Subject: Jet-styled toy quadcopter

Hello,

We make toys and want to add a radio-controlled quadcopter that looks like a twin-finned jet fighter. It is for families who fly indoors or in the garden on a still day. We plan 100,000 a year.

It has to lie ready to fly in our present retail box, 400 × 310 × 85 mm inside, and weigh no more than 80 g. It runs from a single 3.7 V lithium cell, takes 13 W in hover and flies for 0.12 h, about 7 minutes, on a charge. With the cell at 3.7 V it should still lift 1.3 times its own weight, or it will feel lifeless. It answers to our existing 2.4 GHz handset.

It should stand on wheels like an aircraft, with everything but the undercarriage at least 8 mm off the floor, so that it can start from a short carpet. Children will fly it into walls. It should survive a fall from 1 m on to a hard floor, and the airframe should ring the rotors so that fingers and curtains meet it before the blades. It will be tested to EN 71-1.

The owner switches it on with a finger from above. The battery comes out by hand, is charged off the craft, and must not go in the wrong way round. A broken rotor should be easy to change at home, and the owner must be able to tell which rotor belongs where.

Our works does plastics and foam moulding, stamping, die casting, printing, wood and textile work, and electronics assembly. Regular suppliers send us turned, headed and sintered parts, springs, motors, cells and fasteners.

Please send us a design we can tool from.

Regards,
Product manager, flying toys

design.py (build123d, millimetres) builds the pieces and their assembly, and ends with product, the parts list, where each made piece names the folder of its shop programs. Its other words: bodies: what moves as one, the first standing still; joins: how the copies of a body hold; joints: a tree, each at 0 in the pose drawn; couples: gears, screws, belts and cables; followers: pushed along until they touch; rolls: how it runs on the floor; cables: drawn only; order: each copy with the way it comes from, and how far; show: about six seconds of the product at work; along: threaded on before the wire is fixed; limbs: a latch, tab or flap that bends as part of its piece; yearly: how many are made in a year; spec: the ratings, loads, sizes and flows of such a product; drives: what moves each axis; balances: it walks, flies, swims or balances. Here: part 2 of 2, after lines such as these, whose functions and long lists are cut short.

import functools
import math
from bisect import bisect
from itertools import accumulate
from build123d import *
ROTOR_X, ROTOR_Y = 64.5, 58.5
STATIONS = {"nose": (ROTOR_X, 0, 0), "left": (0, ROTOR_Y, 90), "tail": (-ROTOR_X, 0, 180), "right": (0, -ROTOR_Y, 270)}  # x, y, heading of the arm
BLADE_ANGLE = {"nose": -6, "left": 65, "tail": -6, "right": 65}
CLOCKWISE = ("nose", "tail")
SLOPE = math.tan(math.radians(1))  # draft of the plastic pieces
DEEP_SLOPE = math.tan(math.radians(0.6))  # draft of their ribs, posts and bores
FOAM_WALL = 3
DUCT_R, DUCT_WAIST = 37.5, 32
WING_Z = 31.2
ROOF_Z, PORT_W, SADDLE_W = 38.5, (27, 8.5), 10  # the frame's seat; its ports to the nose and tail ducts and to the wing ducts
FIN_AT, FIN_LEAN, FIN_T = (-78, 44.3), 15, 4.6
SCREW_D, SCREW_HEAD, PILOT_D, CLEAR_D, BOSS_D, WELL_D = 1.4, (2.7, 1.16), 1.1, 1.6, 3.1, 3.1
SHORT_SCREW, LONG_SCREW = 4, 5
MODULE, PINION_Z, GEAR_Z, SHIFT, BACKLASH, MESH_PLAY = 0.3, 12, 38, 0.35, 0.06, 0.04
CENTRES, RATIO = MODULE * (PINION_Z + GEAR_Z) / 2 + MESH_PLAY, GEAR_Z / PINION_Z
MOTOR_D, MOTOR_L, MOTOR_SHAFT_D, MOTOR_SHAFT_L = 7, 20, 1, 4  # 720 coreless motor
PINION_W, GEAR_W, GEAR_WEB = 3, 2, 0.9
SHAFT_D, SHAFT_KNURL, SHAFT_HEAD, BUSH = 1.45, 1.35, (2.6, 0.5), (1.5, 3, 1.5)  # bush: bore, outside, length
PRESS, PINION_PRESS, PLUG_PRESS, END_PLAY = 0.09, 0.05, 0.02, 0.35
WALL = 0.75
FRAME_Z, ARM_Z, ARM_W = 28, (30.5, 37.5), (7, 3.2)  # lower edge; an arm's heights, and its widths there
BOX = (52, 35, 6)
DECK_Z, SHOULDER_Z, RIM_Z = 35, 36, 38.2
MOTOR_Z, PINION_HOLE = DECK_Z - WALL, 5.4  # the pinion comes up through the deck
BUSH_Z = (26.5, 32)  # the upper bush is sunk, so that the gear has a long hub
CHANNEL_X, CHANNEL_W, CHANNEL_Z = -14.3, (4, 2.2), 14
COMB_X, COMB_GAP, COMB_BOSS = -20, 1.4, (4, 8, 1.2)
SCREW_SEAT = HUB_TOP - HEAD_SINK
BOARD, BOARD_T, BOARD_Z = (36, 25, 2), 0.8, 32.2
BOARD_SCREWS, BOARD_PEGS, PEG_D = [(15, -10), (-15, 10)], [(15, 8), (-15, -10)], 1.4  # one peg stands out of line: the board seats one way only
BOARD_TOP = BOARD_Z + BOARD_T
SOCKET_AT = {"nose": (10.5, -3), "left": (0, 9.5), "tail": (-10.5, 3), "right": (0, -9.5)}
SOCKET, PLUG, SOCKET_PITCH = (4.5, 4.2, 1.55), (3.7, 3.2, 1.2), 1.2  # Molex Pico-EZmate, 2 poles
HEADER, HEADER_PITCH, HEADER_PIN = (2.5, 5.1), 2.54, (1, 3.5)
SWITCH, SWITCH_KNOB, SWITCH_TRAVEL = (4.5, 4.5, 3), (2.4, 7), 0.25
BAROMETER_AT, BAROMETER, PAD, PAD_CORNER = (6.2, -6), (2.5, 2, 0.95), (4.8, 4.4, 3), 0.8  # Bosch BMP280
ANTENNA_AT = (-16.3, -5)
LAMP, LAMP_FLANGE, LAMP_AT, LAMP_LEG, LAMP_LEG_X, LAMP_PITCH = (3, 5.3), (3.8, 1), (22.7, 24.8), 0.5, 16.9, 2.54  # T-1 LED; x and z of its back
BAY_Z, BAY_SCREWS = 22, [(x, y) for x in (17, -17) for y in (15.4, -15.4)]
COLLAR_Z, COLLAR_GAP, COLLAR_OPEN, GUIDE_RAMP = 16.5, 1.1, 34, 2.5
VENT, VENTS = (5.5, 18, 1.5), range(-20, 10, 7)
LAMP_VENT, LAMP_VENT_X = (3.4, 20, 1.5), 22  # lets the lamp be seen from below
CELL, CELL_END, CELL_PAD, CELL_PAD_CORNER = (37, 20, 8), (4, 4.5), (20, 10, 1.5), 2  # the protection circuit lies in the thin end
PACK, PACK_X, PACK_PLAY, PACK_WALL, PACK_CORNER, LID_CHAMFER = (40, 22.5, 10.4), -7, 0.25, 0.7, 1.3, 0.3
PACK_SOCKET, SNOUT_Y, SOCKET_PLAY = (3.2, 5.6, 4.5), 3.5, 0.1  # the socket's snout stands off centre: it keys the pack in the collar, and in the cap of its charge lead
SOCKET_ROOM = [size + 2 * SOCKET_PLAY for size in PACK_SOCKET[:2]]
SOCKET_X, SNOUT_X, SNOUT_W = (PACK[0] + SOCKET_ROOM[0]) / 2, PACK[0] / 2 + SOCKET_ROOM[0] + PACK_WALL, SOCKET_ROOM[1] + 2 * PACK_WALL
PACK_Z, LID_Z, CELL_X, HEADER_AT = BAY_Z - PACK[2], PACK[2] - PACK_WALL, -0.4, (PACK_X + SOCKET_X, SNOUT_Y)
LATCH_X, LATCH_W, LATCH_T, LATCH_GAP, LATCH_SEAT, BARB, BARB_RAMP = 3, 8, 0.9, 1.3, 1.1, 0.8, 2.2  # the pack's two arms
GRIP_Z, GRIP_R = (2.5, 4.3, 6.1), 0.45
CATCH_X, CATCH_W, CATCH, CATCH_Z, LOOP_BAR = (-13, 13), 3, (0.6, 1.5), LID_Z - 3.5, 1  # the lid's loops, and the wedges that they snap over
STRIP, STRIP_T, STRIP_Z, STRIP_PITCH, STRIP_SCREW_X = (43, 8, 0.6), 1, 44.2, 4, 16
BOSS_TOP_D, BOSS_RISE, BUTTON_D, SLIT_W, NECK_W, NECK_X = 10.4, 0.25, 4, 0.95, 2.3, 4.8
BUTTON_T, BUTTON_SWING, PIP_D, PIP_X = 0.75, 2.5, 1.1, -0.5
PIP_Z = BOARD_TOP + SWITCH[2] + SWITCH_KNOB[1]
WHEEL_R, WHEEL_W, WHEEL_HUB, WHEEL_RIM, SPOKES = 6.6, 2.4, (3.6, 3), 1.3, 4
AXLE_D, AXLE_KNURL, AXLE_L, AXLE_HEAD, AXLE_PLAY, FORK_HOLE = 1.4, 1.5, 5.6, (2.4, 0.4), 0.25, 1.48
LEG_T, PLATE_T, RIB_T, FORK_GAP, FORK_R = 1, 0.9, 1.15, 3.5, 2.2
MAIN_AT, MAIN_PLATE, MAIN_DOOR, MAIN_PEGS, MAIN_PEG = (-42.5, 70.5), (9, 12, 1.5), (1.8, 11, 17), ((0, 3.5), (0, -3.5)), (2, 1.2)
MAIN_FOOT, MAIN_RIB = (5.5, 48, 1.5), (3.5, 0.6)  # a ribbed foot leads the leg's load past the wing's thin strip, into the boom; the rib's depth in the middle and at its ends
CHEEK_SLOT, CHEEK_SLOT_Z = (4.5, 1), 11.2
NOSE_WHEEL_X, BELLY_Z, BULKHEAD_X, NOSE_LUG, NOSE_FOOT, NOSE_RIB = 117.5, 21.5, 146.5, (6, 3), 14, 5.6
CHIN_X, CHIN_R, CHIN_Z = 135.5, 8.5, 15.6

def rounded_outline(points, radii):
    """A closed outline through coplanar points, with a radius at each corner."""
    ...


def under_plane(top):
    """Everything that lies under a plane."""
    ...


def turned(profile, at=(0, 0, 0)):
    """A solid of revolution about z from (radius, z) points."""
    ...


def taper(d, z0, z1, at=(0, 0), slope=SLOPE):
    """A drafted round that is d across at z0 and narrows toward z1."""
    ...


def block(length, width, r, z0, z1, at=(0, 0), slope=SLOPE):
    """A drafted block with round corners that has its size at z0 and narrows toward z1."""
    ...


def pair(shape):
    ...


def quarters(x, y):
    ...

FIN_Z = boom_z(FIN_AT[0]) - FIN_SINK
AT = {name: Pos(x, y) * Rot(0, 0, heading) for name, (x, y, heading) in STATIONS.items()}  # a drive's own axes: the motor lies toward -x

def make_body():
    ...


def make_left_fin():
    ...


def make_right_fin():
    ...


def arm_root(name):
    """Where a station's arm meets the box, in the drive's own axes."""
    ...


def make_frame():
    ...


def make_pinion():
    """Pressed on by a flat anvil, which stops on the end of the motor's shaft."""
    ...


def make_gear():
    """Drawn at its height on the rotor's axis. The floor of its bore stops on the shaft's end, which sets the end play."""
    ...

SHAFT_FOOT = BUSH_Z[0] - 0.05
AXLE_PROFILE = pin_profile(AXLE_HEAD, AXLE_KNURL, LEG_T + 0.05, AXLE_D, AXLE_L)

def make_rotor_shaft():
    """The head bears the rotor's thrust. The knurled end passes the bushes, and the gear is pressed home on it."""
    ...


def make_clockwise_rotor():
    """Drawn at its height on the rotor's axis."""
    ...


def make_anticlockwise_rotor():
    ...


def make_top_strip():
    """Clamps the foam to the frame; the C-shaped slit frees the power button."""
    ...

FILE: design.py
def pack_shape(z0, z1, slope):
    """The pack's plan with its snout, narrowing from z0 toward z1."""
    def outline(z, less):
        x, y, side, snout = PACK[0] / 2 - less, PACK[1] / 2 - less, SNOUT_W / 2 - less, SNOUT_X - less
        plan = [(-x, y), (-x, -y), (x, -y), (x, SNOUT_Y - side), (snout, SNOUT_Y - side), (snout, SNOUT_Y + side), (x, SNOUT_Y + side), (x, y)]
        return rounded_outline([(*at, z) for at in plan], [r - less for r in (*[PACK_CORNER] * 3, 0.5, 0.9, 0.9, 0.5, PACK_CORNER)])
    return Solid.make_loft([outline(z0, 0), outline(z1, slope * abs(z1 - z0))], ruled=True)


def round_pack(gap, r, z0, z1, slope):
    """Two blocks that stand off the fitted pack and its snout by gap."""
    return [block(PACK[0] + 2 * gap, PACK[1] + 2 * gap, r, z0, z1, (PACK_X, 0), slope), block(SNOUT_X + 2 * gap, SNOUT_W + 2 * gap, r, z0, z1, (PACK_X + SNOUT_X / 2, SNOUT_Y), slope)]


def on_wall(x, y, facing):
    """A place on the pack's outline, with x along the wall and y out of it."""
    return Pos(x, y) * Rot(0, 0, facing - 90)


def across(profile, width):
    """A profile in y and z, drawn out along x."""
    return Solid.extrude(Face(Wire.make_polygon([(-width / 2, y, z) for y, z in profile])), (width, 0, 0))


LATCHES = [on_wall(LATCH_X, side * PACK[1] / 2, side * 90) for side in (1, -1)]
CATCHES = [*(on_wall(x, side * PACK[1] / 2, side * 90) for x in CATCH_X for side in (1, -1)), on_wall(SNOUT_X, SNOUT_Y, 0)]
GUIDES = [*(on_wall(i * (PACK[0] / 2 - 2), j * PACK[1] / 2, j * 90) for i, j in quarters(1, 1)), *(on_wall(i * PACK[0] / 2, j * (PACK[1] / 2 - 2), 90 - i * 90) for i, j in quarters(1, 1))]
COLLAR_OUT = COLLAR_GAP + WALL + 0.1
IN_PACK = Pos(PACK_X, 0, PACK_Z)


def lamp_notch():
    """Open above, so that the bay comes up round the lamp."""
    r, z = LAMP[0] / 2 + 0.15, LAMP_AT[1]
    with BuildPart(mode=Mode.PRIVATE) as notch:
        with BuildSketch(Plane.YZ.offset(BOX[0] / 2)):
            with BuildLine():
                Polyline((r, z), (r + 0.4, FRAME_Z), (-r - 0.4, FRAME_Z), (-r, z))
                ThreePointArc((-r, z), (0, z - r), (r, z))
            make_face()
        extrude(amount=-2 * WALL)
    return notch.part


def screw_niche(at, more=0.0):
    """The recess in the bay's side that takes a screw's head; with `more`, the wall round it."""
    width = WELL_D + 0.1 + 2 * more
    return block(width, 2 * width, width / 2 - 0.01, BAY_Z, FRAME_Z - WALL + more, (at[0], at[1] + math.copysign(width / 2, at[1])))


def make_bay():
    """Shuts the frame's box from below. Its collar takes the pack one way only, ramped ribs lead it in, and its arms hook through two slots."""
    floor, in_plan = BAY_Z + WALL, Pos(PACK_X, 0)
    with BuildPart() as bay:
        add(block(*BOX, FRAME_Z, BAY_Z))
        add([block(BOX[0] - 2 * WALL, BOX[1] - 2 * WALL, BOX[2] - WALL, FRAME_Z, floor), lamp_notch()], mode=Mode.SUBTRACT)
        add([screw_niche(at, WALL) & block(*BOX, FRAME_Z, BAY_Z) for at in BAY_SCREWS])
        add([screw_niche(at) for at in BAY_SCREWS] + [taper(CLEAR_D, BAY_Z, FRAME_Z, at, 0) for at in BAY_SCREWS], mode=Mode.SUBTRACT)
        with BuildPart():
            add(round_pack(COLLAR_OUT, 1.3, BAY_Z, COLLAR_Z, DEEP_SLOPE))
            add([*round_pack(COLLAR_GAP, 0.5, BAY_Z, COLLAR_Z, -DEEP_SLOPE), block(COLLAR_OPEN, BOX[1], 0, BAY_Z, COLLAR_Z, (PACK_X, 0), -SLOPE)], mode=Mode.SUBTRACT)
            ramp = [(PACK_PLAY, BAY_Z), (PACK_PLAY + 0.03, COLLAR_Z + GUIDE_RAMP), (COLLAR_GAP + 0.1, COLLAR_Z), (COLLAR_GAP + 0.4, COLLAR_Z), (COLLAR_GAP + 0.4, BAY_Z)]
            guide = across(ramp, 2) & block(WALL + 0.15, 4, 0, BAY_Z, COLLAR_Z, slope=DEEP_SLOPE)
            add([in_plan * at * guide for at in GUIDES])
        # two gussets carry the collar where it overhangs the tub
        back, y = PACK_X - PACK[0] / 2 - COLLAR_GAP, (PACK[1] + COLLAR_GAP + COLLAR_OUT) / 2
        gusset = block(-back - BOX[0] / 2 + WALL, COLLAR_OUT - COLLAR_GAP, 0, BAY_Z, FRAME_Z, ((back - BOX[0] / 2 + WALL) / 2, y), DEEP_SLOPE)
        add(pair(gusset & under_plane((BAY_Z - 2 * back, 2, 0))))
        seat = LATCH_GAP + LATCH_T + 0.1
        add([in_plan * at * block(LATCH_W + 2, 2, 0.5, floor, BAY_Z + LATCH_SEAT, (0, seat + 0.7)) for at in LATCHES])
        add([in_plan * at * block(LATCH_W + 4 * PACK_PLAY, seat, 0.3, BAY_Z, BAY_Z + LATCH_SEAT, (0, seat / 2), -SLOPE) for at in LATCHES], mode=Mode.SUBTRACT)
        add([*(block(*VENT, BAY_Z, floor, (x, 0)) for x in VENTS), block(*LAMP_VENT, BAY_Z, floor, (LAMP_VENT_X, 0))], mode=Mode.SUBTRACT)
        add(block(HEADER[0] + 0.2, HEADER[1] + 0.2, 0.2, BAY_Z, floor, HEADER_AT, -0.4), mode=Mode.SUBTRACT)
    return bay.part


def latch_arm():
    """Springs from the case's floor. Its square barb hooks over the bay's seat; a pinch on its ribs frees it, and draws the pack."""
    inner, outer, hook = LATCH_GAP, LATCH_GAP + LATCH_T, PACK[2] + LATCH_SEAT + 0.1
    tip = hook + 0.3 + BARB_RAMP
    with BuildPart(mode=Mode.PRIVATE) as part:
        with BuildSketch(Plane.YZ):
            with BuildLine():
                Polyline((outer, 1.6), (outer, hook), (outer + BARB, hook), (outer + BARB, hook + 0.3), (inner + 0.5, tip), (inner + 0.05, tip), (inner - 0.1, 1.5))
                ThreePointArc((inner - 0.1, 1.5), (inner / 2, LATCH_T), (0.1, 1.5))
                Polyline((0.1, 1.5), (0, LID_Z), (-0.4, LID_Z), (-0.4, 0), (outer - 1.6, 0))
                RadiusArc((outer - 1.6, 0), (outer, 1.6), -1.6)
            make_face()
            with Locations(*((outer - 0.1, z) for z in GRIP_Z)):
                Circle(GRIP_R)
        extrude(amount=LATCH_W / 2, both=True)
    return part.part


def make_pack_case():
    """Stands on z = 0. The snout holds the socket on all sides, over a rib; its leads pass a gap to the cell, which has room for its tolerance and to swell."""
    wedge = across([(-0.3, CATCH_Z), (CATCH[0], CATCH_Z), (CATCH[0], CATCH_Z + 0.2), (-0.3, CATCH_Z + 0.2 + CATCH[1])], CATCH_W)
    with BuildPart() as case:
        add(pack_shape(LID_Z, 0, DEEP_SLOPE))
        add([*(at * latch_arm() for at in LATCHES), *(at * wedge for at in CATCHES)])
        add(block(PACK[0] - 2 * PACK_WALL, PACK[1] - 2 * PACK_WALL, PACK_CORNER - PACK_WALL, LID_Z, PACK_WALL, slope=DEEP_SLOPE), mode=Mode.SUBTRACT)
        add(block(*SOCKET_ROOM, 0.2, LID_Z, PACK_WALL, (SOCKET_X, SNOUT_Y), DEEP_SLOPE), mode=Mode.SUBTRACT)
        add(block(4 * PACK_WALL, HEADER_PITCH + 1.5, 0, LID_Z, PACK_WALL, (PACK[0] / 2, SNOUT_Y), DEEP_SLOPE), mode=Mode.SUBTRACT)
        add(block(SOCKET_ROOM[0], PACK_WALL + 0.1, 0, PACK_WALL, LID_Z - PACK_SOCKET[2], (SOCKET_X + PACK_WALL / 2, SNOUT_Y), DEEP_SLOPE))
    return case.part


def loop_window():
    """The window in one of the lid's loops, open above."""
    return block(CATCH_W + 0.1, 3, 0, CATCH_Z, PACK[2], (0, 1.5), -DEEP_SLOPE)


def make_pack_lid():
    """Five loops snap over the case's wedges for good; a chamfer leads the pack in, and two funnels the header's pins."""
    foot, edge = CATCH_Z - LOOP_BAR, PACK[2] - LID_CHAMFER
    profile = [(-0.5, PACK[2]), (-0.5, LID_Z), (0.03, LID_Z), (0.07, foot + 0.5), (0.3, foot), (PACK_WALL + 0.1, foot), (PACK_WALL + 0.15, edge), (PACK_WALL + 0.15 - LID_CHAMFER, PACK[2])]
    loop = (across(profile, 2 * CATCH_W) & block(CATCH_W + 2 * LOOP_BAR + 0.2, 4, 0, PACK[2], foot, slope=DEEP_SLOPE)).cut(loop_window())
    with BuildPart() as lid:
        add([pack_shape(edge, LID_Z, 0), pack_shape(edge, PACK[2], 1)])
        add([at * loop for at in CATCHES])
        add([taper(HEADER_PIN[0] + 1, PACK[2], LID_Z, (SOCKET_X, SNOUT_Y + side * HEADER_PITCH / 2), 0.55) for side in (1, -1)], mode=Mode.SUBTRACT)
    return lid.part


def make_cell_pad():
    """Self-adhesive foam: the lid squeezes it by a third, which holds the cell still and lets it swell."""
    with BuildPart() as pad:
        with BuildSketch():
            RectangleRounded(*CELL_PAD[:2], CELL_PAD_CORNER)
        extrude(amount=CELL_PAD[2])
    return pad.part


def make_flight_board():
    with BuildPart() as board:
        with BuildSketch():
            RectangleRounded(*BOARD)
            with Locations(*BOARD_SCREWS, *BOARD_PEGS):
                Circle(CLEAR_D / 2, mode=Mode.SUBTRACT)
        extrude(amount=BOARD_T)
    return board.part


def make_barometer_pad():
    """Open-cell foam, stuck to the board by its rim: it keeps the rotors' wash off the barometer and leaves its vent open."""
    with BuildPart() as pad:
        with BuildSketch():
            RectangleRounded(*PAD[:2], PAD_CORNER)
        extrude(amount=PAD[2])
    return pad.part


# ---------------------------------------------------------------- undercarriage
def fork(top, back, front, root=LEG_T + 0.1):
    """Two cheeks from z = top down round an axle on the origin's plumb line, with the holes for its pin; over the wheel they thicken to root."""
    with BuildPart(mode=Mode.PRIVATE) as part:
        with BuildSketch(Plane.XZ):
            with BuildLine():
                Polyline((-FORK_R, WHEEL_R), (back, top), (front, top), (FORK_R, WHEEL_R))
                ThreePointArc((FORK_R, WHEEL_R), (0, WHEEL_R - FORK_R), (-FORK_R, WHEEL_R))
            make_face()
            with Locations((0, WHEEL_R)):
                Circle(FORK_HOLE / 2, mode=Mode.SUBTRACT)
        extrude(amount=AXLE_L, both=True)
        with BuildSketch(Plane.YZ):
            y, tip, over = FORK_GAP / 2, WHEEL_R - 3, 2 * WHEEL_R + 1
            Polygon((y, tip), (y + LEG_T, tip), (y + LEG_T + 0.04, WHEEL_R + 1.3), (y + root, over), (y + root + 0.01 * (top - over), top), (y - 0.009 * (top - tip), top), align=None)
            mirror(about=Plane.YZ)
        extrude(amount=15, both=True, mode=Mode.INTERSECT)
    return part.part


def cheek_slot():
    with BuildPart(mode=Mode.PRIVATE) as slot:
        with BuildSketch(Plane.XZ), Locations((0, CHEEK_SLOT_Z)):
            SlotOverall(*CHEEK_SLOT, rotation=90)
        extrude(amount=AXLE_L / 2 + 0.5, both=True)
    return slot.part


def make_main_leg():
    """Stands over its wheel's axle; plate and foot are glued under the wing, and the foot's inner end into a seat in the boom."""
    low, (door_x, door_w, door_z) = WING_Z - PLATE_T, MAIN_DOOR
    with BuildPart() as leg:
        add([block(*MAIN_PLATE, WING_Z, low), block(*MAIN_FOOT, WING_Z, low)])
        add(fork(low, 0.2 - MAIN_PLATE[0] / 2, door_x + 1.3))
        add(block(PLATE_T, door_w - 0.6, 0, door_z, low, (door_x, 0), -0.009))
        with BuildSketch(Plane.YZ.offset(door_x)):
            half = [(MAIN_FOOT[1] / 2 - 0.5, low), (MAIN_FOOT[1] / 2 - 0.6, low - MAIN_RIB[1]), (door_w / 2, low - MAIN_RIB[0])]
            Polygon(*half, *((-y, z) for y, z in reversed(half)), align=None)
        extrude(amount=LEG_T / 2, both=True)
        add([taper(MAIN_PEG[0], WING_Z, WING_Z + MAIN_PEG[1], at) for at in MAIN_PEGS])
        add(cheek_slot(), mode=Mode.SUBTRACT)
    return leg.part


def make_nose_leg():
    """Stands over its wheel's axle; its plate carries the round chin turret and is glued to the duct's wall and the bulkhead."""
    low, chin = BELLY_Z - PLATE_T, CHIN_X - NOSE_WHEEL_X
    back, front = ROTOR_X + DUCT_R + FOAM_WALL / 2 + 0.15 - NOSE_WHEEL_X, BULKHEAD_X - NOSE_WHEEL_X
    with BuildPart() as leg:
        add(block(front - back + FOAM_WALL - 0.4, 7, 1, BELLY_Z, low, ((back + front) / 2, 0)))
        add(block(FOAM_WALL - 0.4, NOSE_FOOT, 1, BELLY_Z, low, (back, 0)))
        add(fork(low, -4.5, 3.5, 1.6))
        add(block(LEG_T, FORK_GAP + LEG_T, 0, 2 * WHEEL_R + 1.2, low, (2.2, 0), -0.009))
        for less, mode in ((0, Mode.ADD), (PLATE_T, Mode.SUBTRACT)):
            with BuildPart(mode=mode) as cup:
                add(taper(2 * (CHIN_R - less), BELLY_Z, CHIN_Z + less, (chin, 0)))
                fillet(cup.edges().sort_by(Axis.Z)[0], 2.2 - less)
        add(block(3.5, 1.2, 0.3, low, CHIN_Z + 0.5, (chin + CHIN_R + 1.2, 0)))
        gap = (FOAM_WALL + RIB_T) / 2 + 0.03
        add([block(RIB_T, NOSE_LUG[0], 0, BELLY_Z, BELLY_Z + NOSE_LUG[1], (x, 0), DEEP_SLOPE) for x in (back + gap, front - gap)])
        # a rib from lug to lug, deepest over the wheel, which crosses the turret
        rib = block(front - back - 2 * gap, RIB_T + 0.1, 0, CHIN_Z, BELLY_Z + NOSE_RIB, ((back + front) / 2, 0), DEEP_SLOPE)
        for end in (back, front):
            rib &= under_plane((BELLY_Z + NOSE_RIB + 0.3, (NOSE_LUG[1] - 1.2 - NOSE_RIB) / end, 0))
        add([rib.cut(under_plane((BELLY_Z, 0, 0))), rib & cup.part])
    return leg.part


def make_axle():
    """Knurled under its head, where it bites into the fork's near cheek; the plain shank slips through wheel and far cheek."""
    with BuildPart() as axle:
        with BuildSketch(Plane.XZ):
            Polygon(*AXLE_PROFILE, align=None)
        revolve(axis=Axis.Z)
    return axle.part


def make_wheel():
    with BuildPart() as wheel:
        Cylinder(WHEEL_R, WHEEL_W)
        fillet(wheel.edges().filter_by(GeomType.CIRCLE), 0.7)
        Cylinder(WHEEL_R - WHEEL_RIM, WHEEL_W, mode=Mode.SUBTRACT)
        with PolarLocations(WHEEL_R / 2, SPOKES, start_angle=45):
            Box(WHEEL_R - 1.5, 1.1, 1.4)
        Cylinder(WHEEL_HUB[0] / 2, WHEEL_HUB[1])
        Cylinder((AXLE_D + AXLE_PLAY) / 2, WHEEL_HUB[1], mode=Mode.SUBTRACT)
    return wheel.part


# ---------------------------------------------------------------- bought pieces
def make_motor():
    """Its front face on z = 0."""
    with BuildPart() as motor:
        Cylinder(MOTOR_D / 2, MOTOR_L, align=(Align.CENTER, Align.CENTER, Align.MAX))
        chamfer(motor.edges().filter_by(GeomType.CIRCLE), 0.3)
        Cylinder(1.3, 0.6, align=(Align.CENTER, Align.CENTER, Align.MIN))
        add(taper(MOTOR_SHAFT_D + 0.05, 1, 2 - MOTOR_L, slope=0), mode=Mode.SUBTRACT)
    return motor.part


def make_motor_shaft():
    """Its knurl bites into the pinion."""
    with BuildPart() as shaft:
        add(taper(MOTOR_SHAFT_D, 2.05 - MOTOR_L, MOTOR_SHAFT_L, slope=0))
        chamfer(shaft.edges().sort_by(Axis.Z)[-1], 0.15)
    return shaft.part


def make_bush():
    with BuildPart() as bush:
        Cylinder(BUSH[1] / 2, BUSH[2], align=(Align.CENTER, Align.CENTER, Align.MIN))
        chamfer(bush.edges().filter_by(GeomType.CIRCLE), 0.15)
        Hole(BUSH[0] / 2)
    return bush.part


def make_screw(length):
    r, (head, high) = SCREW_D / 2, SCREW_HEAD
    with BuildPart() as screw:
        add(turned([(0, -length), (0.15, -length), (r, 0.8 * SCREW_D - length), (r, 0), (head / 2, 0), (head / 2, 0.58 * high), (0.35 * head, high), (0, high)]))
        add([Rot(0, 0, turn) * block(1.5, 0.35, 0, high, 0.5, slope=0.1) for turn in (0, 90)], mode=Mode.SUBTRACT)
    return screw.part


def plug_shape(play=0.0):
    """A motor plug lies in its socket's tray, with its leads toward +x; a rib on one side polarises it."""
    top, x = PLUG[2] - SOCKET[2], (SOCKET[0] - PLUG[0]) / 2
    return block(PLUG[0] + play, PLUG[1] + play, 0, top, -SOCKET[2], (x, 0), 0).fuse(block(1 + play, 0.5, 0, top, -SOCKET[2], (x, PLUG[1] / 2), 0))


def make_motor_socket():
    """Hangs under the board from z = 0."""
    with BuildPart() as socket:
        Box(*SOCKET, align=(Align.CENTER, Align.CENTER, Align.MAX))
        add(plug_shape(), mode=Mode.SUBTRACT)
    return socket.part


def make_motor_plug():
    with BuildPart() as plug:
        add(plug_shape(PLUG_PRESS))
    return plug.part


def make_lamp():
    """Its back on x = 0; its legs are formed to rise into the board."""
    (d, length), run, rise = LAMP, LAMP_LEG_X - LAMP_AT[0], BOARD_Z - LAMP_AT[1]
    with BuildPart() as lamp:
        with BuildLine(Plane.XZ):
            path = FilletPolyline((0, 0), (run, 0), (run, rise), radius=1)
        with BuildSketch(Plane.YZ), Locations((LAMP_PITCH / 2, 0), (-LAMP_PITCH / 2, 0)):
            Rectangle(LAMP_LEG, LAMP_LEG)
        sweep(path=path)
        with BuildSketch():
            with BuildLine():
                Polyline((length - d / 2, d / 2), (LAMP_FLANGE[1], d / 2), (LAMP_FLANGE[1], LAMP_FLANGE[0] / 2), (0, LAMP_FLANGE[0] / 2), (0, 0), (length, 0))
                RadiusArc((length, 0), (length - d / 2, d / 2), -d / 2)
            make_face()
        revolve(axis=Axis.X)
    return lamp.part


def header_pins(z0, z1):
    return [taper(HEADER_PIN[0], z0, z1, (0, side * HEADER_PITCH / 2), 0) for side in (1, -1)]


def make_pack_header():
    """Hangs under the board from z = 0, down to the pack's lid."""
    high = BOARD_Z - BAY_Z - 0.1
    with BuildPart() as header:
        Box(*HEADER, high, align=(Align.CENTER, Align.CENTER, Align.MAX))
        add(header_pins(-high, -high - HEADER_PIN[1]))
        fillet(header.edges().group_by(Axis.Z)[0], 0.4)
    return header.part


def make_pack_socket():
    with BuildPart() as socket:
        Box(*PACK_SOCKET, align=(Align.CENTER, Align.CENTER, Align.MAX))
        add(header_pins(0, -HEADER_PIN[1]), mode=Mode.SUBTRACT)
    return socket.part


def make_cell():
    with BuildPart() as cell:
        Box(*CELL, align=(Align.CENTER, Align.CENTER, Align.MIN))
        fillet(cell.edges().filter_by(Axis.X), 1.5)
        add(block(2 * CELL_END[0], CELL[1], 0, 0, CELL[2] - CELL_END[1], (CELL[0] / 2, 0), 0), mode=Mode.SUBTRACT)
    return cell.part


def make_barometer():
    with BuildPart() as barometer:
        Box(*BAROMETER, align=(Align.CENTER, Align.CENTER, Align.MIN))
    return barometer.part


def make_switch():
    with BuildPart() as switch:
        Box(*SWITCH, align=(Align.CENTER, Align.CENTER, Align.MIN))
        add(taper(SWITCH_KNOB[0] + 0.06, SWITCH[2], 0.8, slope=0), mode=Mode.SUBTRACT)
    return switch.part


def make_switch_knob():
    with BuildPart() as knob:
        add(taper(SWITCH_KNOB[0], 0.8 + SWITCH_TRAVEL, SWITCH[2] + SWITCH_KNOB[1], slope=0))
        chamfer(knob.edges().sort_by(Axis.Z)[-1], 0.3)
    return knob.part


# ---------------------------------------------------------------- assembly
def on_rotor(name, z=0.0):
    return Pos(*STATIONS[name][:2], z) * Rot(0, 0, BLADE_ANGLE[name])


def on_motor(name, z):
    """On a motor's axis, turned so that the pinion's teeth fall between the gear's."""
    return AT[name] * Pos(-CENTRES, 0, z) * Rot(0, 0, 180 / PINION_Z - RATIO * (BLADE_ANGLE[name] - STATIONS[name][2]))


def on_socket(name):
    return Pos(*SOCKET_AT[name], BOARD_Z) * Rot(0, 0, STATIONS[name][2])


AXLES = {"nose wheel": (NOSE_WHEEL_X, 0), "left wheel": MAIN_AT, "right wheel": (MAIN_AT[0], -MAIN_AT[1])}
UPWARD = Rot(180, 0, 0)

if __name__ == "__main__":
    motor, motor_shaft, pinion, gear, rotor_shaft, bush = make_motor(), make_motor_shaft(), make_pinion(), make_gear(), make_rotor_shaft(), make_bush()
    clockwise_rotor, anticlockwise_rotor = make_clockwise_rotor(), make_anticlockwise_rotor()
    short_screw, long_screw, motor_socket, motor_plug = make_screw(SHORT_SCREW), make_screw(LONG_SCREW), make_motor_socket(), make_motor_plug()
    main_leg, wheel, axle = make_main_leg(), make_wheel(), make_axle()

    assembly = Compound(children=[
        Location() * make_frame(),  # Frame-1
        Location() * make_body(),  # Body-1
        Pos(*FIN_AT, FIN_Z) * make_left_fin(),  # Left fin-1
        Pos(FIN_AT[0], -FIN_AT[1], FIN_Z) * make_right_fin(),  # Right fin-1
        Location() * make_top_strip(),  # Top strip-1
        *[Pos(x, 0, ROOF_Z + STRIP_T) * long_screw for x in (STRIP_SCREW_X, -STRIP_SCREW_X)],  # Strip screw
        *[AT[name] * Pos(0, 0, z) * bush for z in BUSH_Z for name in STATIONS],  # Bush
        *[AT[name] * Pos(-CENTRES, 0, MOTOR_Z) * motor for name in STATIONS],  # Motor
        *[on_motor(name, MOTOR_Z) * motor_shaft for name in STATIONS],  # Motor shaft
        *[on_motor(name, MOTOR_Z + MOTOR_SHAFT_L - PINION_W) * pinion for name in STATIONS],  # Pinion
        *[on_rotor(name, SHAFT_FOOT) * rotor_shaft for name in STATIONS],  # Rotor shaft
        *[on_rotor(name) * gear for name in STATIONS],  # Gear
        *[on_rotor(name) * clockwise_rotor for name in STATIONS if name in CLOCKWISE],  # Clockwise rotor
        *[on_rotor(name) * anticlockwise_rotor for name in STATIONS if name not in CLOCKWISE],  # Anticlockwise rotor
        *[on_rotor(name, SCREW_SEAT) * short_screw for name in STATIONS],  # Rotor screw
        Pos(0, 0, BOARD_Z) * make_flight_board(),  # Flight board-1
        *[Pos(*at, BOARD_Z) * UPWARD * long_screw for at in BOARD_SCREWS],  # Board screw
        Pos(*BAROMETER_AT, BOARD_TOP) * make_barometer(),  # Barometer-1
        Pos(*BAROMETER_AT, BOARD_TOP) * make_barometer_pad(),  # Barometer pad-1
        Pos(0, 0, BOARD_TOP) * make_switch(),  # Power switch-1
        Pos(0, 0, BOARD_TOP) * make_switch_knob(),  # Switch knob-1
        *[on_socket(name) * motor_socket for name in STATIONS],  # Motor socket
        *[on_socket(name) * motor_plug for name in STATIONS],  # Motor plug
        Pos(*HEADER_AT, BOARD_Z) * make_pack_header(),  # Pack header-1
        Pos(LAMP_AT[0], 0, LAMP_AT[1]) * make_lamp(),  # Lamp-1
        Location() * make_bay(),  # Bay-1
        *[Pos(*at, FRAME_Z - WALL) * UPWARD * short_screw for at in BAY_SCREWS],  # Bay screw
        IN_PACK * make_pack_case(),  # Pack case-1
        IN_PACK * make_pack_lid(),  # Pack lid-1
        IN_PACK * Pos(CELL_X, 0, PACK_WALL) * make_cell(),  # Cell-1
        IN_PACK * Pos(CELL_X - CELL_END[0] / 2, 0, PACK_WALL + CELL[2]) * make_cell_pad(),  # Cell pad-1
        IN_PACK * Pos(SOCKET_X, SNOUT_Y, LID_Z) * make_pack_socket(),  # Pack socket-1
        Pos(NOSE_WHEEL_X, 0) * make_nose_leg(),  # Nose leg-1
        *[Pos(MAIN_AT[0], side * MAIN_AT[1]) * main_leg for side in (1, -1)],  # Main leg
        *[Pos(*at, WHEEL_R) * Rot(90, 0, 0) * wheel for at in AXLES.values()],  # Wheel
        *[Pos(x, y + FORK_GAP / 2 + LEG_T + 0.04, WHEEL_R) * Rot(90, 0, 0) * axle for x, y in AXLES.values()],  # Axle
    ])


# ---------------------------------------------------------------- product
UP, DOWN = [0, 0, 1], [0, 0, -1]
ORANGE, BLACK = "#ec6f2d plastic", "#2b2b2d plastic"
MOTOR = "coreless motor 7 x 20, 3.7 V 2 A, 20000 rpm/V, 0.53 ohm, knurled shaft"
TACT = "tact switch 4.5 x 4.5 x 10, 2.5 N, 12 V 50 mA"
NUMBER = {name: k for k, name in enumerate(STATIONS, 1)}
ROTOR = {name: f"{'Clockwise' if name in CLOCKWISE else 'Anticlockwise'} rotor-{(k + 1) // 2}" for name, k in NUMBER.items()}
LEGS = ["Nose leg-1", "Main leg-1", "Main leg-2"]


def made(name, material, finish):
    return {name: {"folder": name.lower().replace(" ", "_"), "material": material, "finish": finish}}


def copies(piece, first, last):
    return [f"{piece}-{k}" for k in range(first, last + 1)]


def spot(place, point=(0, 0, 0)):
    return [round(v, 2) for v in (place * Pos(point)).position]


def way(name, direction):
    return spot(Rot(0, 0, STATIONS[name][2]), direction)


def motor_lead(name, side):
    """From a motor's foot through the barrel's notch, up between the ribs, along the arm and under the board into its plug."""
    y, foot, root, ridge = side * 0.35, MOTOR_Z - MOTOR_L, arm_root(name), ARM_Z[0] + 3.5
    rise, low, pole = CHANNEL_X + 1.3, PLUG[2] / 2 - SOCKET[2], side * SOCKET_PITCH / 2
    on_arm = [((-CENTRES - 1.2, y, foot), DOWN), (((rise - CENTRES - 1.2) / 2, y, foot - 2.2), (-1, 0, 0)), ((rise, y, foot), UP), ((rise, y, ridge - 2.5), UP),
              ((rise - 2.5, y, ridge), (-1, 0, 0)), ((COMB_X, y, ridge), (-1, 0, 0)), ((root + 4, y, ridge - 1), (-1, 0, -0.25)), ((root - 1, y, BOARD_Z + low), (-1, 0, -0.1))]
    at_plug = [((SOCKET[0] / 2 + 2, pole, low), (-1, 0, 0)), ((SOCKET[0] / 2, pole, low), (-1, 0, 0))]
    points = [["frame", spot(AT[name], p), way(name, d)] for p, d in on_arm] + [["frame", spot(on_socket(name), p), way(name, d)] for p, d in at_plug]
    colours = ("white", "black") if name in CLOCKWISE else ("red", "blue")  # a motor turns against its rotor, and a clockwise one has red and blue leads
    return {"d": 0.7, "finish": f"{colours[side < 0]} plastic", "through": points}


def cell_lead(side):
    """From under the cell's protection circuit, across the case and up into a pole of the pack's socket."""
    x, pole, low, bend = CELL_X + CELL[0] / 2 - CELL_END[0] + 1.15 - side * 0.55, SNOUT_Y + side * HEADER_PITCH / 2, PACK_WALL + 0.55, 3
    path = [((x, -8, PACK_WALL + CELL[2] - CELL_END[1]), DOWN), ((x, bend - 8, low), [0, 1, 0]), ((x, pole - bend, low), [0, 1, 0]), ((x + bend, pole, low), [1, 0, 0]), ((SOCKET_X, pole, LID_Z - PACK_SOCKET[2]), UP)]
    return {"d": 1, "finish": "red plastic" if side > 0 else "black plastic", "through": [["frame", spot(IN_PACK, p), d] for p, d in path]}


def antenna():
    """A quarter wave of wire, from under the board along the right side of the bay."""
    (x, y), z = ANTENNA_AT, BAY_Z + WALL + 1.5
    path = [([x, y, BOARD_Z], DOWN), ([x + 4, y - 3, z], [1, -0.3, 0]), ([x + 10, y - 4, z], [1, 0, 0]), ([x + 24, y - 4, z], [1, 0, 0])]
    return {"d": 0.6, "finish": "grey plastic", "through": [["frame", p, d] for p, d in path]}


def spin(nose, left, tail, right, **more):
    return {**{f"{name} rotor": (-1 if name in CLOCKWISE else 1) * 360 * turns for name, turns in zip(STATIONS, (nose, left, tail, right))}, **more}


product = {
    "name": "Jet-styled foam quadcopter",
    "yearly": 100000,
    "pieces": {
        **made("Body", "foam", ORANGE), **made("Left fin", "foam", ORANGE), **made("Right fin", "foam", ORANGE),
        **made("Frame", "PP", BLACK), **made("Bay", "PP", BLACK), **made("Top strip", "PP", BLACK),
        **made("Clockwise rotor", "PP", "#3a3a3c plastic"), **made("Anticlockwise rotor", "PP", "#3a3a3c plastic"),
        **made("Gear", "PA6", "#555557 plastic"), **made("Pinion", "acetal (POM)", "white plastic"), **made("Rotor shaft", "stainless steel 304", "stainless steel"),
        **made("Pack case", "PP", BLACK), **made("Pack lid", "PP", BLACK), **made("Cell pad", "foam", "black foam"),
        **made("Flight board", "FR4", "green"), **made("Barometer pad", "foam", "black foam"),
        **made("Nose leg", "ABS", BLACK), **made("Main leg", "ABS", BLACK), **made("Wheel", "PP", BLACK), **made("Axle", "stainless steel 304", "stainless steel"),
        "Motor": {"bought": MOTOR, "material": "steel", "finish": "nickel", "grams": 3.1},
        "Motor shaft": {"bought": MOTOR, "material": "steel", "finish": "steel", "grams": 0.14},
        "Bush": {"bought": "sintered bronze bush 1.5 x 3 x 1.5", "material": "sintered bronze", "finish": "bronze", "grams": 0.053},
        "Cell": {"bought": "lithium polymer cell 802035, 3.7 V 500 mAh 20C, with protection circuit and thermistor", "finish": "aluminium", "grams": 11},
        "Pack socket": {"bought": "power socket for 1 mm pins, 2 poles, 2.54 mm, 9 A", "material": "PA6", "finish": "black plastic", "grams": 0.15},
        "Pack header": {"bought": "raised power header, 1 mm pins, 2 poles, 2.54 mm, 9 A", "material": "PA6", "finish": "black plastic", "grams": 0.25},
        "Motor socket": {"bought": "Pico-EZmate socket 78171-0002, 2 poles, 1.2 mm, 2.5 A", "material": "PA6", "finish": "black plastic", "grams": 0.03},
        "Motor plug": {"bought": "Pico-EZmate plug 78172-0002, 2 poles, 1.2 mm, 2.5 A on AWG 28", "material": "PA6", "finish": "black plastic", "grams": 0.02},
        "Lamp": {"bought": "red LED 3 mm, 2 V 20 mA", "finish": "smoked plastic", "grams": 0.1},
        "Barometer": {"bought": "pressure sensor BMP280, 1.7 to 3.6 V", "finish": "steel", "grams": 0.01},
        "Power switch": {"bought": TACT, "finish": "steel", "grams": 0.11},
        "Switch knob": {"bought": TACT, "finish": "black plastic", "grams": 0.04},
        "Rotor screw": {"bought": f"TAPPING {SCREW_D}x{SHORT_SCREW}"},
        "Bay screw": {"bought": f"TAPPING {SCREW_D}x{SHORT_SCREW}"},
        "Board screw": {"bought": f"TAPPING {SCREW_D}x{LONG_SCREW}"},
        "Strip screw": {"bought": f"TAPPING {SCREW_D}x{LONG_SCREW}", "finish": "blackened steel"},
    },
    "bodies": {
        "frame": ["Frame-1"],
        **{f"{name} rotor": [ROTOR[name], f"Gear-{k}", f"Rotor shaft-{k}", f"Rotor screw-{k}"] for name, k in NUMBER.items()},
        **{f"{name} motor": [f"Motor shaft-{k}", f"Pinion-{k}"] for name, k in NUMBER.items()},
        **{name: [f"Wheel-{k}"] for k, name in enumerate(AXLES, 1)},
        "switch": ["Switch knob-1"],
    },
    "joins": [
        *([piece, "Body-1", "glue"] for piece in ("Left fin-1", "Right fin-1", *LEGS)),
        *([piece, "Frame-1", "press"] for piece in copies("Bush", 1, 8) + copies("Motor", 1, 4)),
        *([piece, "Frame-1", "snap"] for piece in copies("Motor", 1, 4)),
        *([f"{a}-{k}", f"{b}-{k}", "press"] for a, b in (("Pinion", "Motor shaft"), ("Gear", "Rotor shaft")) for k in NUMBER.values()),
        *([f"Motor plug-{k}", f"Motor socket-{k}", "press"] for k in NUMBER.values()),  # held by its friction lock, and pulled out by hand
        *([f"Axle-{k}", leg, "press"] for k, leg in enumerate(LEGS, 1)),
        *([piece, "Flight board-1", "solder"] for piece in ("Power switch-1", "Barometer-1", "Pack header-1", "Lamp-1", *copies("Motor socket", 1, 4))),
        ["Barometer pad-1", "Flight board-1", "glue"],  # by its rim; it is drawn flat, though it gives over the sensor
        ["Cell pad-1", "Cell-1", "glue"],
        ["Pack lid-1", "Pack case-1", "snap"],
        ["Pack case-1", "Bay-1", "snap"],
    ],
    "joints": [
        *({"name": f"{name} rotor", "type": "hinge", "on": "frame", "moves": f"{name} rotor", "at": spot(on_rotor(name, DECK_Z - 3)), "axis": UP} for name in STATIONS),
        *({"name": f"{name} motor", "type": "hinge", "on": "frame", "moves": f"{name} motor", "at": spot(on_motor(name, MOTOR_Z)), "axis": UP} for name in STATIONS),
        *({"name": name, "type": "hinge", "on": "frame", "moves": name, "at": [*at, WHEEL_R], "axis": [0, 1, 0]} for name, at in AXLES.items()),
        {"name": "switch", "type": "slide", "on": "frame", "moves": "switch", "at": [0, 0, BOARD_TOP + SWITCH[2]], "axis": DOWN, "range": [0, SWITCH_TRAVEL]},
    ],
    # The button bends on until the switch bottoms, which takes up the tolerances; its range is that of the nominal sizes
    "limbs": [{"name": "button", "of": "Top strip-1", "box": [[-BUTTON_D / 2 - 0.03, -BUTTON_D / 2 - 0.03, PIP_Z - 0.5], [NECK_X - 0.05, BUTTON_D / 2 + 0.03, STRIP_Z + 1]],
               "at": [NECK_X, 0, STRIP_Z + BOSS_RISE - BUTTON_T / 2 + NECK_X * math.tan(math.radians(STRIP_PITCH))], "axis": [0, -1, 0], "range": [0, BUTTON_SWING]}],
    "followers": [{"joint": "switch", "between": ["Switch knob-1", "button"], "toward": -1}],
    "couples": [{"follows": f"{name} motor", "drive": f"{name} rotor", "ratio": -RATIO, "between": [f"Pinion-{k}", f"Gear-{k}"]} for name, k in NUMBER.items()],
    # 0.48 mN m/A through 38:12 at 90%: 1.45 A rated and 2 A peak. A rotor hovers at 12,200 rpm and 1.2 A.
    "drives": [{"joint": f"{name} rotor", "by": [f"Motor-{k}", f"Motor shaft-{k}"], "rated": 0.0018, "peak": 0.0025, "speed": 15000 * 6, "brake": False} for name, k in NUMBER.items()],
    "balances": True,
    "rolls": {"along": [1, 0, 0], "wheels": [[name, f"Wheel-{k}"] for k, name in enumerate(AXLES, 1)]},
    # Rails: VBAT, 3.7 V from the cell (10 A) by two 1.0 leads, the pack's socket and header J5 to the board's inner planes; 8.5 A at most.
    # +3V0, 0.2 A from regulator U5, for controller U1, receiver U2, gyro U3 and barometer U4, which all sit on the board.
    # Motors 1 to 4 (nose, left, tail, right; 1.2 A in hover, 2 A peak): low-side switches Q1 to Q4, 2.5 A sockets J1 to J4, two AWG 28 leads each along its arm.
    # U1 reads each motor's current at its shunt, R18 to R21, and holds it to 2 A. It stops all four if one stays at that limit for 0.2 s at under half duty: a blocked one would draw 6 A.
    # The power button SW1 wakes U5, and U1 holds it on. At a long press U1 lets go, and the gates' pull-downs stop all motors. The antenna is a wire at W1.
    # Lamp D6 (5 mA from U1) blinks until the remote is bound, then burns, and flashes on a low cell.
    # The pack is charged outside the craft by a USB lead with the charger in its plug and a cap over the snout; like the remote, it is a unit of its own.
    "cables": [
        *(motor_lead(name, side) for name in STATIONS for side in (1, -1)),
        *(cell_lead(side) for side in (1, -1)),
        antenna(),
    ],
    "order": [
        {"put": ["Frame-1"]},
        {"put": copies("Bush", 1, 4), "from": DOWN, "travel": 25},
        {"put": copies("Bush", 5, 8), "from": UP, "travel": 12},
        *(step for name, k in NUMBER.items() for step in (
            {"group": f"{name} motor", "steps": [{"put": [f"Motor-{k}", f"Motor shaft-{k}"]}, {"put": [f"Pinion-{k}"], "from": UP, "travel": 6}]},
            {"put": [f"@{name} motor"], "from": DOWN, "travel": 32})),
        {"put": copies("Rotor shaft", 1, 4), "from": DOWN, "travel": 32},
        {"put": copies("Gear", 1, 4), "from": UP, "travel": 10},
        {"group": "board", "steps": [
            {"put": ["Flight board-1"]},
            {"put": ["Barometer-1"], "from": UP, "travel": 8},
            {"put": ["Power switch-1", "Switch knob-1"], "from": UP, "travel": 8},
            {"put": ["Pack header-1", "Lamp-1", *copies("Motor socket", 1, 4)], "from": DOWN, "travel": 8},
            {"put": ["Barometer pad-1"], "from": UP, "travel": 8}]},
        {"put": ["@board"], "from": DOWN, "travel": 30},
        {"put": copies("Board screw", 1, 2), "from": DOWN, "travel": 25},
        {"put": copies("Motor plug", 1, 4), "from": DOWN, "travel": 20},
        {"put": ["Bay-1"], "from": DOWN, "travel": 25},
        {"put": copies("Bay screw", 1, 4), "from": DOWN, "travel": 25},
        {"put": ["Body-1"], "from": UP, "travel": 40},
        {"put": ["Top strip-1"], "from": UP, "travel": 30},
        {"put": copies("Strip screw", 1, 2), "from": UP, "travel": 30},
        *(step for k, leg in enumerate(LEGS, 1) for step in (
            {"group": f"leg {k}", "steps": [{"put": [leg]}, {"put": [f"Wheel-{k}"], "from": DOWN, "travel": 12}, {"put": [f"Axle-{k}"], "from": [0, 1, 0], "travel": 14}]},
            {"put": [f"@leg {k}"], "from": DOWN, "travel": 30})),
        {"put": ["Left fin-1", "Right fin-1"], "from": UP, "travel": 30},
        {"put": list(ROTOR.values()), "from": UP, "travel": 30},
        {"put": copies("Rotor screw", 1, 4), "from": UP, "travel": 25},
        {"group": "pack", "steps": [
            {"put": ["Pack case-1"]},
            {"put": ["Cell-1", "Pack socket-1"], "from": UP, "travel": 15},  # the socket comes crimped to the cell's leads
            {"put": ["Cell pad-1"], "from": UP, "travel": 8},
            {"put": ["Pack lid-1"], "from": UP, "travel": 12}]},
        {"put": ["@pack"], "from": DOWN, "travel": 25},
    ],
    "show": [
        {"move": {"button": BUTTON_SWING}, "seconds": 0.3},
        {"move": {"button": 0}, "seconds": 0.2},
        {"move": spin(1, 1, 1, 1), "seconds": 1},
        {"move": spin(4, 5, 6, 5, roll=200), "seconds": 2, "steady": True},
        {"move": spin(8, 10, 10, 8, roll=320), "seconds": 1.5, "steady": True},
        {"move": spin(13, 13, 15, 11, roll=400), "seconds": 1.5, "steady": True},
    ],
    "spec": {"grams": 65, "volts": 3.7, "watts": 13, "run_hours": 0.12},
}
